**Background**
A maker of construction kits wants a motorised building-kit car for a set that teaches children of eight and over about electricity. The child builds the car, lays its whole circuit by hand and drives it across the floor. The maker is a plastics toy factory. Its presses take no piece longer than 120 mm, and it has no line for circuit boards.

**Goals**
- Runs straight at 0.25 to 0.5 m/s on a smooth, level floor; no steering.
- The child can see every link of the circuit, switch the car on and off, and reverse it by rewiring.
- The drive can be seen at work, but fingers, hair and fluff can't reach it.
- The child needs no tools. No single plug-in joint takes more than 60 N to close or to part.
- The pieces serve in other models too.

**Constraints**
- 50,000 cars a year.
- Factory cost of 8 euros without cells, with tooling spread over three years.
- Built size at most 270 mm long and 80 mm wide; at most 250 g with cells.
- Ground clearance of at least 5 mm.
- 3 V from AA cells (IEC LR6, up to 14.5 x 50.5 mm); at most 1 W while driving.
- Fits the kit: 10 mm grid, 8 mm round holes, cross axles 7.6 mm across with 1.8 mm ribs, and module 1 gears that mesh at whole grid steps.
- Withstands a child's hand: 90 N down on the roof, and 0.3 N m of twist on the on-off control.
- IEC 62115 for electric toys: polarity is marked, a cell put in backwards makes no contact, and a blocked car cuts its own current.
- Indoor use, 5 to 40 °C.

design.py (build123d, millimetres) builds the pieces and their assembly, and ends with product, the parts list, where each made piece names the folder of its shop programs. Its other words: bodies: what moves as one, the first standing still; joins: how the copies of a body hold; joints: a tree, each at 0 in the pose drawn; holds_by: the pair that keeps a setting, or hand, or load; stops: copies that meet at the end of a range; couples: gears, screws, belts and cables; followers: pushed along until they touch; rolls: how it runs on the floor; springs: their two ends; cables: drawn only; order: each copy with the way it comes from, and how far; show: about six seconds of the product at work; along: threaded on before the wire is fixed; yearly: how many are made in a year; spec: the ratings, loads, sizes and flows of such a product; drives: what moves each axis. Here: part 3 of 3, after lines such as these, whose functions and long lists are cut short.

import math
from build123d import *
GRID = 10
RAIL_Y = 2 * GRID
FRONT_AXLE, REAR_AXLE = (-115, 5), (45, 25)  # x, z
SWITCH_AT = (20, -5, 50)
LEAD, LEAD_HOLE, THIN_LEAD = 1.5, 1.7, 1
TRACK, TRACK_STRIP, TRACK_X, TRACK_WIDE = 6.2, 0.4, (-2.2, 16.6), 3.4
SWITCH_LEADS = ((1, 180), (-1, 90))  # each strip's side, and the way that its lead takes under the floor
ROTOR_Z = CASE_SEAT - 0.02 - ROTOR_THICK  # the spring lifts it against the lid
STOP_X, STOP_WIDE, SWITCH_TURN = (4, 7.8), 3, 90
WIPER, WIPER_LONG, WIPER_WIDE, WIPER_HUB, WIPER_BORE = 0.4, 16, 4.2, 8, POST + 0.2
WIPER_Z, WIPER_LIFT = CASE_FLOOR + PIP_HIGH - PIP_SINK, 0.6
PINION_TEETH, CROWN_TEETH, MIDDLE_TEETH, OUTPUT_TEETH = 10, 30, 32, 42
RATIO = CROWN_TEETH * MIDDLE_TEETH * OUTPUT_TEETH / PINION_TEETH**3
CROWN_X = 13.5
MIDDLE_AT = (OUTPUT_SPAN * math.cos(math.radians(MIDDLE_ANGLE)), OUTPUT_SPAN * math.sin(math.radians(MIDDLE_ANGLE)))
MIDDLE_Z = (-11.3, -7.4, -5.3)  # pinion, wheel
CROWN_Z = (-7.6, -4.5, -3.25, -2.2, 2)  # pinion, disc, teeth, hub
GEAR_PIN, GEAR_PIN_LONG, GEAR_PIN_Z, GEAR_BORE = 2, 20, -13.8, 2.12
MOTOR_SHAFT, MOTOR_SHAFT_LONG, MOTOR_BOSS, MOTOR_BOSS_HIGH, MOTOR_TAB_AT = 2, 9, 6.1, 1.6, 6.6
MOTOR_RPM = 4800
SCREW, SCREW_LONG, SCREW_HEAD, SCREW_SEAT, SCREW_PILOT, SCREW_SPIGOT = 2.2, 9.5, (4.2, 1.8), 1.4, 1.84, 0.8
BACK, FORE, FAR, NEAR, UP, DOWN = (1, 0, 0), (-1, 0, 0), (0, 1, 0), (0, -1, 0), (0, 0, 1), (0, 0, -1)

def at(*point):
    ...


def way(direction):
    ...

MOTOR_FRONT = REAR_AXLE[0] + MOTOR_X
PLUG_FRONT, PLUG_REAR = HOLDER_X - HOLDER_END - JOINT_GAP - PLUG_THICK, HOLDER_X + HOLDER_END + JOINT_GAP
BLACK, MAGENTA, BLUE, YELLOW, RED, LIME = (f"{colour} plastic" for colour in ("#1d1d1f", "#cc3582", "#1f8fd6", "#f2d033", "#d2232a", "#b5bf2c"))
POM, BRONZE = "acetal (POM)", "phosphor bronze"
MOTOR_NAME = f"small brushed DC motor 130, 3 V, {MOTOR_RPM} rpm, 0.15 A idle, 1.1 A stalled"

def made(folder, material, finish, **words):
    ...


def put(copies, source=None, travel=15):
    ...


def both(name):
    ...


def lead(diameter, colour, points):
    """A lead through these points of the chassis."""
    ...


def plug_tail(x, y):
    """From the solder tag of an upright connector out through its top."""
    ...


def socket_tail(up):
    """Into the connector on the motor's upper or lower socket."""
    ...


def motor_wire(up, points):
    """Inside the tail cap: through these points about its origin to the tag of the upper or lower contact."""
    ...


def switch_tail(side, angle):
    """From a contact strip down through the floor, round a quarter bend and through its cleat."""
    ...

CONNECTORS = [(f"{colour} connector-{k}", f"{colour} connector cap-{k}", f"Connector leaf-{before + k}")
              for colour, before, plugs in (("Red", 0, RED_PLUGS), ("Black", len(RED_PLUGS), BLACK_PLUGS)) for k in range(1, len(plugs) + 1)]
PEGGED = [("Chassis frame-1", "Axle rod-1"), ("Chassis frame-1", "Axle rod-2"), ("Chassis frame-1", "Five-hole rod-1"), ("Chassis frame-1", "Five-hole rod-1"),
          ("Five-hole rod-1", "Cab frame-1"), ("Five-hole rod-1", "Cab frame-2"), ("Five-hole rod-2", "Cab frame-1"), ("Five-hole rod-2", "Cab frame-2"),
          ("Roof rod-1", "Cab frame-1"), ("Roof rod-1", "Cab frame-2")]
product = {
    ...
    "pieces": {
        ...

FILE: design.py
        "Roof rod": made("roof_rod", "ABS", BLUE),
        "Peg": made("peg", POM, "#7fb4d0 plastic"),
        "Split pin": made("split_pin", POM, "#d4d4d4 plastic"),
        "Nose bracket": made("nose_bracket", "ABS", BLUE),
        "Nose disc": made("nose_disc", "ABS", BLACK),
        "Front axle": made("front_axle", POM, BLACK),
        "Front wheel": made("front_wheel", POM, BLUE),
        "Rear axle": made("rear_axle", POM, LIME),
        "Rear wheel": made("rear_wheel", POM, MAGENTA),
        "Hub guard": made("hub_guard", "ABS", BLACK),
        "Holder base": made("holder_base", "ABS", YELLOW),
        "Holder body": made("holder_body", "ABS", YELLOW),
        "Holder lid": made("holder_lid", "ABS", YELLOW),
        "Minus contact": made("minus_contact", BRONZE, "nickel", flexible=True),
        "Plus contact": made("plus_contact", BRONZE, "nickel", flexible=True),
        "Plus terminal": made("plus_terminal", BRONZE, "nickel", flexible=True),
        "Fuse": {"bought": "resettable PTC fuse 1812, 0.3 A hold, 0.6 A trip, 0.6 ohm, 30 V", "finish": "dark green plastic", "grams": 0.05},
        "Cell": {"bought": "CELL AA", "finish": "#6f9a3c paint", "grams": 23},
        "Red connector": made("connector_body", "ABS", RED),
        "Black connector": made("connector_body", "ABS", BLACK),
        "Red connector cap": made("connector_cap", "ABS", RED),
        "Black connector cap": made("connector_cap", "ABS", BLACK),
        "Connector leaf": made("connector_leaf", BRONZE, "nickel", flexible=True),
        "Switch case": made("switch_case", "ABS", BLACK),
        "Switch lid": made("switch_lid", "ABS", BLACK),
        "Switch contact": made("switch_contact", "brass C260", "nickel"),
        "Switch wiper": made("switch_wiper", "brass C260", "nickel"),
        "Switch spring": made("switch_spring", "stainless steel 304", "stainless steel"),
        "Switch rotor": made("switch_rotor", POM, "white plastic"),
        "Switch knob": made("switch_knob", "ABS", MAGENTA),
        "Near shell": made("near_shell", "ABS", f"translucent {LIME}"),
        "Far shell": made("far_shell", "ABS", f"translucent {LIME}"),
        "Shell screw": {"bought": f"TAPPING {SCREW}x{SCREW_LONG}"},
        "Gear pin": {"bought": f"ISO2338 {GEAR_PIN}x{GEAR_PIN_LONG}"},
        "Output gear": made("output_gear", POM, "white plastic"),
        "Middle gear": made("middle_gear", "PA6", "#efe9d2 plastic"),
        "Crown gear": made("crown_gear", POM, "white plastic"),
        "Motor pinion": made("motor_pinion", "PA6", "#efe9d2 plastic"),
        "Motor": {"bought": MOTOR_NAME, "material": "steel", "finish": "zinc steel", "grams": 16.6},
        "Motor shaft": {"bought": MOTOR_NAME, "material": "steel", "finish": "steel", "grams": 0.27},
        "Capacitor": {"bought": "ceramic capacitor 100 nF 50 V, leaded", "finish": "#d9a441 plastic", "grams": 0.15},
        "Tail cap": made("tail_cap", "ABS", f"translucent {LIME}"),
        "Tail cover": made("tail_cover", "ABS", f"translucent {LIME}"),
        "Tail contact": made("tail_contact", BRONZE, "nickel", flexible=True),
    },
    "bodies": {
        "chassis": ["Chassis frame-1"],
        "front axle": ["Front axle-1", *both("Front wheel")],
        "rear axle": ["Rear axle-1", "Output gear-1", *both("Rear wheel")],
        "middle gear": ["Middle gear-1"],
        "crown gear": ["Crown gear-1"],
        "rotor": ["Motor shaft-1", "Motor pinion-1"],
        "knob": ["Switch knob-1", "Switch rotor-1", "Switch spring-1"],
        "wiper": ["Switch wiper-1"],
    },
    "joins": [
        *[[f"Peg-{k}", held, "press"] for k, pair in enumerate(PEGGED, 1) for held in pair],
        *[[f"Split pin-{k}", f"Axle rod-{k}", "snap"] for k in (1, 2)],  # through the chassis frame, which lies under their heads
        ["Nose bracket-1", "Chassis frame-1", "press"], ["Nose disc-1", "Nose bracket-1", "press"],
        *[[wheel, "Front axle-1", "press"] for wheel in both("Front wheel")],
        *[[keyed, "Rear axle-1", "press"] for keyed in (*both("Rear wheel"), "Output gear-1")],
        # Holder bases, connector caps, the switch's lid and the tail cover are welded ultrasonically
        *[join for k in (1, 2) for join in (
            [f"Holder base-{k}", "Chassis frame-1", "press"], [f"Holder base-{k}", f"Holder body-{k}", "weld"], [f"Holder lid-{k}", f"Holder body-{k}", "snap"],
            [f"Fuse-{k}", f"Plus contact-{k}", "solder"], [f"Fuse-{k}", f"Plus terminal-{k}", "solder"])],
        *[[cap, body, "weld"] for body, cap, _ in CONNECTORS],
        # A connector slides in to a stop; the lands of its rails grip, and its leaf clicks into the contact's window
        *[[body, mate, "press"] for (body, _, _), mate in zip(CONNECTORS, ("Holder body-2", "Holder body-1", "Holder body-2", "Tail cap-1", "Holder body-1", "Tail cap-1"))],
        ["Switch case-1", "Cab frame-1", "press"], ["Switch lid-1", "Switch case-1", "weld"],
        ["Switch knob-1", "Switch rotor-1", "press"],  # pressed on over a bead
        ["Near shell-1", "Cab frame-1", "press"], ["Far shell-1", "Cab frame-2", "press"],
        *[[f"Hub guard-{k}", f"Cab frame-{k}", "press"] for k in (1, 2)],
        *[[pin, "Far shell-1", "press"] for pin in both("Gear pin")],
        ["Motor pinion-1", "Motor shaft-1", "press"], ["Capacitor-1", "Motor-1", "solder"], ["Tail cover-1", "Tail cap-1", "weld"],
    ],
    "joints": [
        {"name": "rear axle", "type": "hinge", "on": "chassis", "moves": "rear axle", "at": at(REAR_AXLE[0], 0, REAR_AXLE[1]), "axis": way(NEAR)},
        {"name": "front axle", "type": "hinge", "on": "chassis", "moves": "front axle", "at": at(FRONT_AXLE[0], 0, FRONT_AXLE[1]), "axis": way(NEAR)},
        {"name": "middle gear", "type": "hinge", "on": "chassis", "moves": "middle gear", "at": at(REAR_AXLE[0] + MIDDLE_AT[0], -MIDDLE_Z[1], REAR_AXLE[1] + MIDDLE_AT[1]), "axis": way(NEAR)},
        {"name": "crown gear", "type": "hinge", "on": "chassis", "moves": "crown gear", "at": at(REAR_AXLE[0] + CROWN_X, -CROWN_Z[1], REAR_AXLE[1]), "axis": way(NEAR)},
        {"name": "rotor", "type": "hinge", "on": "chassis", "moves": "rotor", "at": at(MOTOR_FRONT, 0, REAR_AXLE[1]), "axis": way(BACK)},
        {"name": "switch", "type": "hinge", "on": "chassis", "moves": "knob", "at": at(SWITCH_AT[0], SWITCH_AT[1], SWITCH_AT[2] + GRID), "axis": way(UP),
         "range": [0, SWITCH_TURN], "holds_by": ["Switch wiper-1", "Switch contact-1"]},  # on as drawn, off across the car
        {"name": "wiper", "type": "slide", "on": "knob", "moves": "wiper", "at": at(SWITCH_AT[0], SWITCH_AT[1], SWITCH_AT[2] + WIPER_Z), "axis": way(UP), "range": [0, WIPER_LIFT]},
    ],
    "stops": [{"joint": "switch", "at": end, "between": ["Switch rotor-1", "Switch lid-1"]} for end in (0, SWITCH_TURN)],
    "couples": [
        {"follows": "middle gear", "drive": "rear axle", "ratio": -OUTPUT_TEETH / PINION_TEETH, "between": ["Middle gear-1", "Output gear-1"]},
        {"follows": "crown gear", "drive": "middle gear", "ratio": -MIDDLE_TEETH / PINION_TEETH, "between": ["Crown gear-1", "Middle gear-1"]},
        {"follows": "rotor", "drive": "crown gear", "ratio": CROWN_TEETH / PINION_TEETH, "between": ["Motor pinion-1", "Crown gear-1"]},
    ],
    "followers": [{"joint": "wiper", "between": ["Switch wiper-1", *both("Switch contact"), "Switch case-1"], "toward": -1}],
    "springs": [{"copy": "Switch spring-1", "from": ["knob", at(SWITCH_AT[0], SWITCH_AT[1], SWITCH_AT[2] + ROTOR_Z)],
                 "to": ["wiper", at(SWITCH_AT[0], SWITCH_AT[1], SWITCH_AT[2] + WIPER_Z + WIPER)]}],
    "drives": [{"joint": "rear axle", "by": ["Motor-1", "Motor shaft-1"], "rated": 0.012, "peak": 0.04, "speed": round(6 * MOTOR_RPM / RATIO), "brake": False}],
    "rolls": {"along": [-1, 0, 0], "wheels": [["front axle", "Front wheel-1"], ["rear axle", "Rear wheel-1"]], "driven_by": "rear axle"},
    # One rail: 3 V from two AA cells in series, through a resettable fuse in each holder. The motor takes 0.15 A running free and 0.26 A at wheel slip,
    # under the fuses' 0.3 A; stalled, cells and fuses limit it to 0.7 A, and they trip.
    # Far holder's plus, red feed, upper socket, motor (with 100 nF across it), lower socket, black lead, switch, black lead, near holder's minus; the red link joins the cells.
    # The motor has no driver, brake or encoder; the switch is the stop. Every lead ends in a connector, and swapping the two at the tail reverses the car.
    # Leads are 24 AWG, the wires in the tail cap 26 AWG, all stranded. They are soldered before their caps and lids go on; the solder is left off
    "cables": [
        lead(LEAD, RED, [*plug_tail(PLUG_FRONT, RAIL_Y), (-94.6, 18.7, 51.3), (-83.8, 13.6, 59.2), (-58.8, 1.8, 62.9), (-33.6, -10.1, 59.7), (-16.5, -18.2, 50),
                         *plug_tail(PLUG_REAR, -RAIL_Y)[::-1]]),
        lead(LEAD, RED, [*plug_tail(PLUG_REAR, RAIL_Y), (-13.8, 20.3, 53), (-14, 21, 66), (-10.5, 22.2, 75), (1, 25, 77.4), (18, 30, 73), (46.5, 36, 61.4), (74, 33.5, 48.5), (86, 23, 44.2),
                         *socket_tail(1)]),
        lead(LEAD, BLACK, [*plug_tail(PLUG_FRONT, -RAIL_Y), (-93.5, -18.9, 53.5), (-83.1, -16.1, 59), (-68.2, -12, 58.2), (-48.1, -6.5, 53.6), (-29.7, -1.4, 49.4), (-17.7, 1.9, 47.6),
                           (-5, 4, 48.8), (8, 2.4, 45.8), (20, SWITCH_AT[1] + TRACK, 44.5), *switch_tail(*SWITCH_LEADS[0])[::-1]]),
        lead(LEAD, BLACK, [*switch_tail(*SWITCH_LEADS[1]), (36, 1.2, 44.5), (35.5, 6.5, 46), (34.5, 10, 51.5), (34.5, 10.8, 57.5), (37.5, 12, 63), (46, 15, 65.5),
                           (58, 20, 60), (70, 23.5, 48.5), (79, 24, 33), (84, 23.3, 20), (88, 21, 9.5),
                           *socket_tail(-1)]),
        lead(THIN_LEAD, RED, motor_wire(1, [(7.3, MOTOR_TAB_AT, 1), (7.3, MOTOR_TAB_AT, 4), (6.6, 5.8, 7.8)])),
        lead(THIN_LEAD, BLACK, motor_wire(-1, [(7.9, 0.2 - MOTOR_TAB_AT, 0), (7.9, -3, 0), (7.9, 1.8, -1.5), (7.8, 3.8, -4.5), (6.7, 4.4, -7.9)])),
    ],
    "order": [
        *[{"group": f"connector {k}", "steps": [put(body), put(leaf, opening, 8), put(cap, opening, 8)]}
          for k, ((body, cap, leaf), opening) in enumerate(zip(CONNECTORS, (BACK, BACK, BACK, UP, BACK, DOWN)), 1)],
        *[{"group": f"plus end {k}", "steps": [put(f"Fuse-{k}"), put([f"Plus contact-{k}", f"Plus terminal-{k}"], DOWN)]} for k in (1, 2)],  # soldered away from the plastic
        *[{"group": f"holder {k}", "steps": [
            put(f"Holder base-{k}"), put(f"Minus contact-{k}", UP), put(f"@plus end {k}", UP),
            put(f"Holder body-{k}", UP, 20), put(f"Cell-{k}", UP, 20), put(f"Holder lid-{k}", UP)]} for k in (1, 2)],
        {"group": "switch", "steps": [
            put("Switch case-1"), put(both("Switch contact"), UP), put("Switch wiper-1", UP), put("Switch spring-1", UP), put("Switch rotor-1", UP), put("Switch lid-1", UP), put("Switch knob-1", UP)]},
        {"group": "motor", "steps": [put(["Motor-1", "Motor shaft-1"]), put("Motor pinion-1", FORE), put("Capacitor-1", BACK),
                                    put("Tail cap-1", NEAR, 25), put(both("Tail contact"), FAR, 20), put("Tail cover-1", FAR)]},
        {"group": "drive axle", "steps": [put("Rear axle-1"), put("Output gear-1", FAR, 30)]},
        {"group": "motor unit", "steps": [
            put("Far shell-1"), put(both("Gear pin"), NEAR, 20), put("@drive axle", NEAR, 45), put("Middle gear-1", NEAR, 48), put("Crown gear-1", NEAR, 45),
            put("@motor", NEAR, 48), put("Near shell-1", NEAR, 36), put([f"Shell screw-{k}" for k in (1, 2, 3)], FAR, 25)]},
        {"group": "cab", "steps": [
            put("Cab frame-1"), put("@motor unit", FAR, 25), put("@switch", FAR), put("Peg-9", FAR), put("Roof rod-1", FAR), put("Peg-10", FAR), put("Cab frame-2", FAR, 25)]},
        {"group": "front axle", "steps": [put("Front axle-1"), put("Front wheel-1", FAR, 75)]},
        put("Chassis frame-1"), put(["Peg-1", "Peg-2"], DOWN), put(both("Axle rod"), DOWN), put(both("Split pin"), UP, 25),
        put(["Peg-3", "Peg-4"], BACK), put("Five-hole rod-1", BACK), put(["Peg-5", "Peg-6"], BACK), put("@cab", BACK),
        put(["Peg-7", "Peg-8"], FORE), put("Five-hole rod-2", FORE), put("Nose bracket-1", UP), put("Nose disc-1", FORE),
        put("@front axle", NEAR, 70), put("Front wheel-2", FAR), put("Hub guard-1", NEAR), put("Hub guard-2", FAR),
        put("Rear wheel-1", NEAR), put("Rear wheel-2", FAR),
        put("@holder 1", UP), put("@holder 2", UP),
        *[put(f"@connector {k}", source, 25) for k, source in enumerate((UP, UP, UP, FAR, UP, FAR), 1)],
    ],
    "show": [
        {"move": {"switch": SWITCH_TURN}, "seconds": 0.6},
        {"move": {"switch": 0}, "seconds": 0.6},
        {"move": {"rear axle": 720}, "seconds": 4, "steady": True},
        {"move": {"switch": SWITCH_TURN}, "seconds": 0.8},
    ],
    "spec": {"size": [237, 70, None], "grams": 200, "volts": 3, "watts": 1,
             "loads": [{"on": "Roof rod-1", "newtons": 90, "way": [0, 0, -1]}, {"joint": "switch", "newton_metres": 0.3}]},  # a child's hand on the roof and on the knob
}
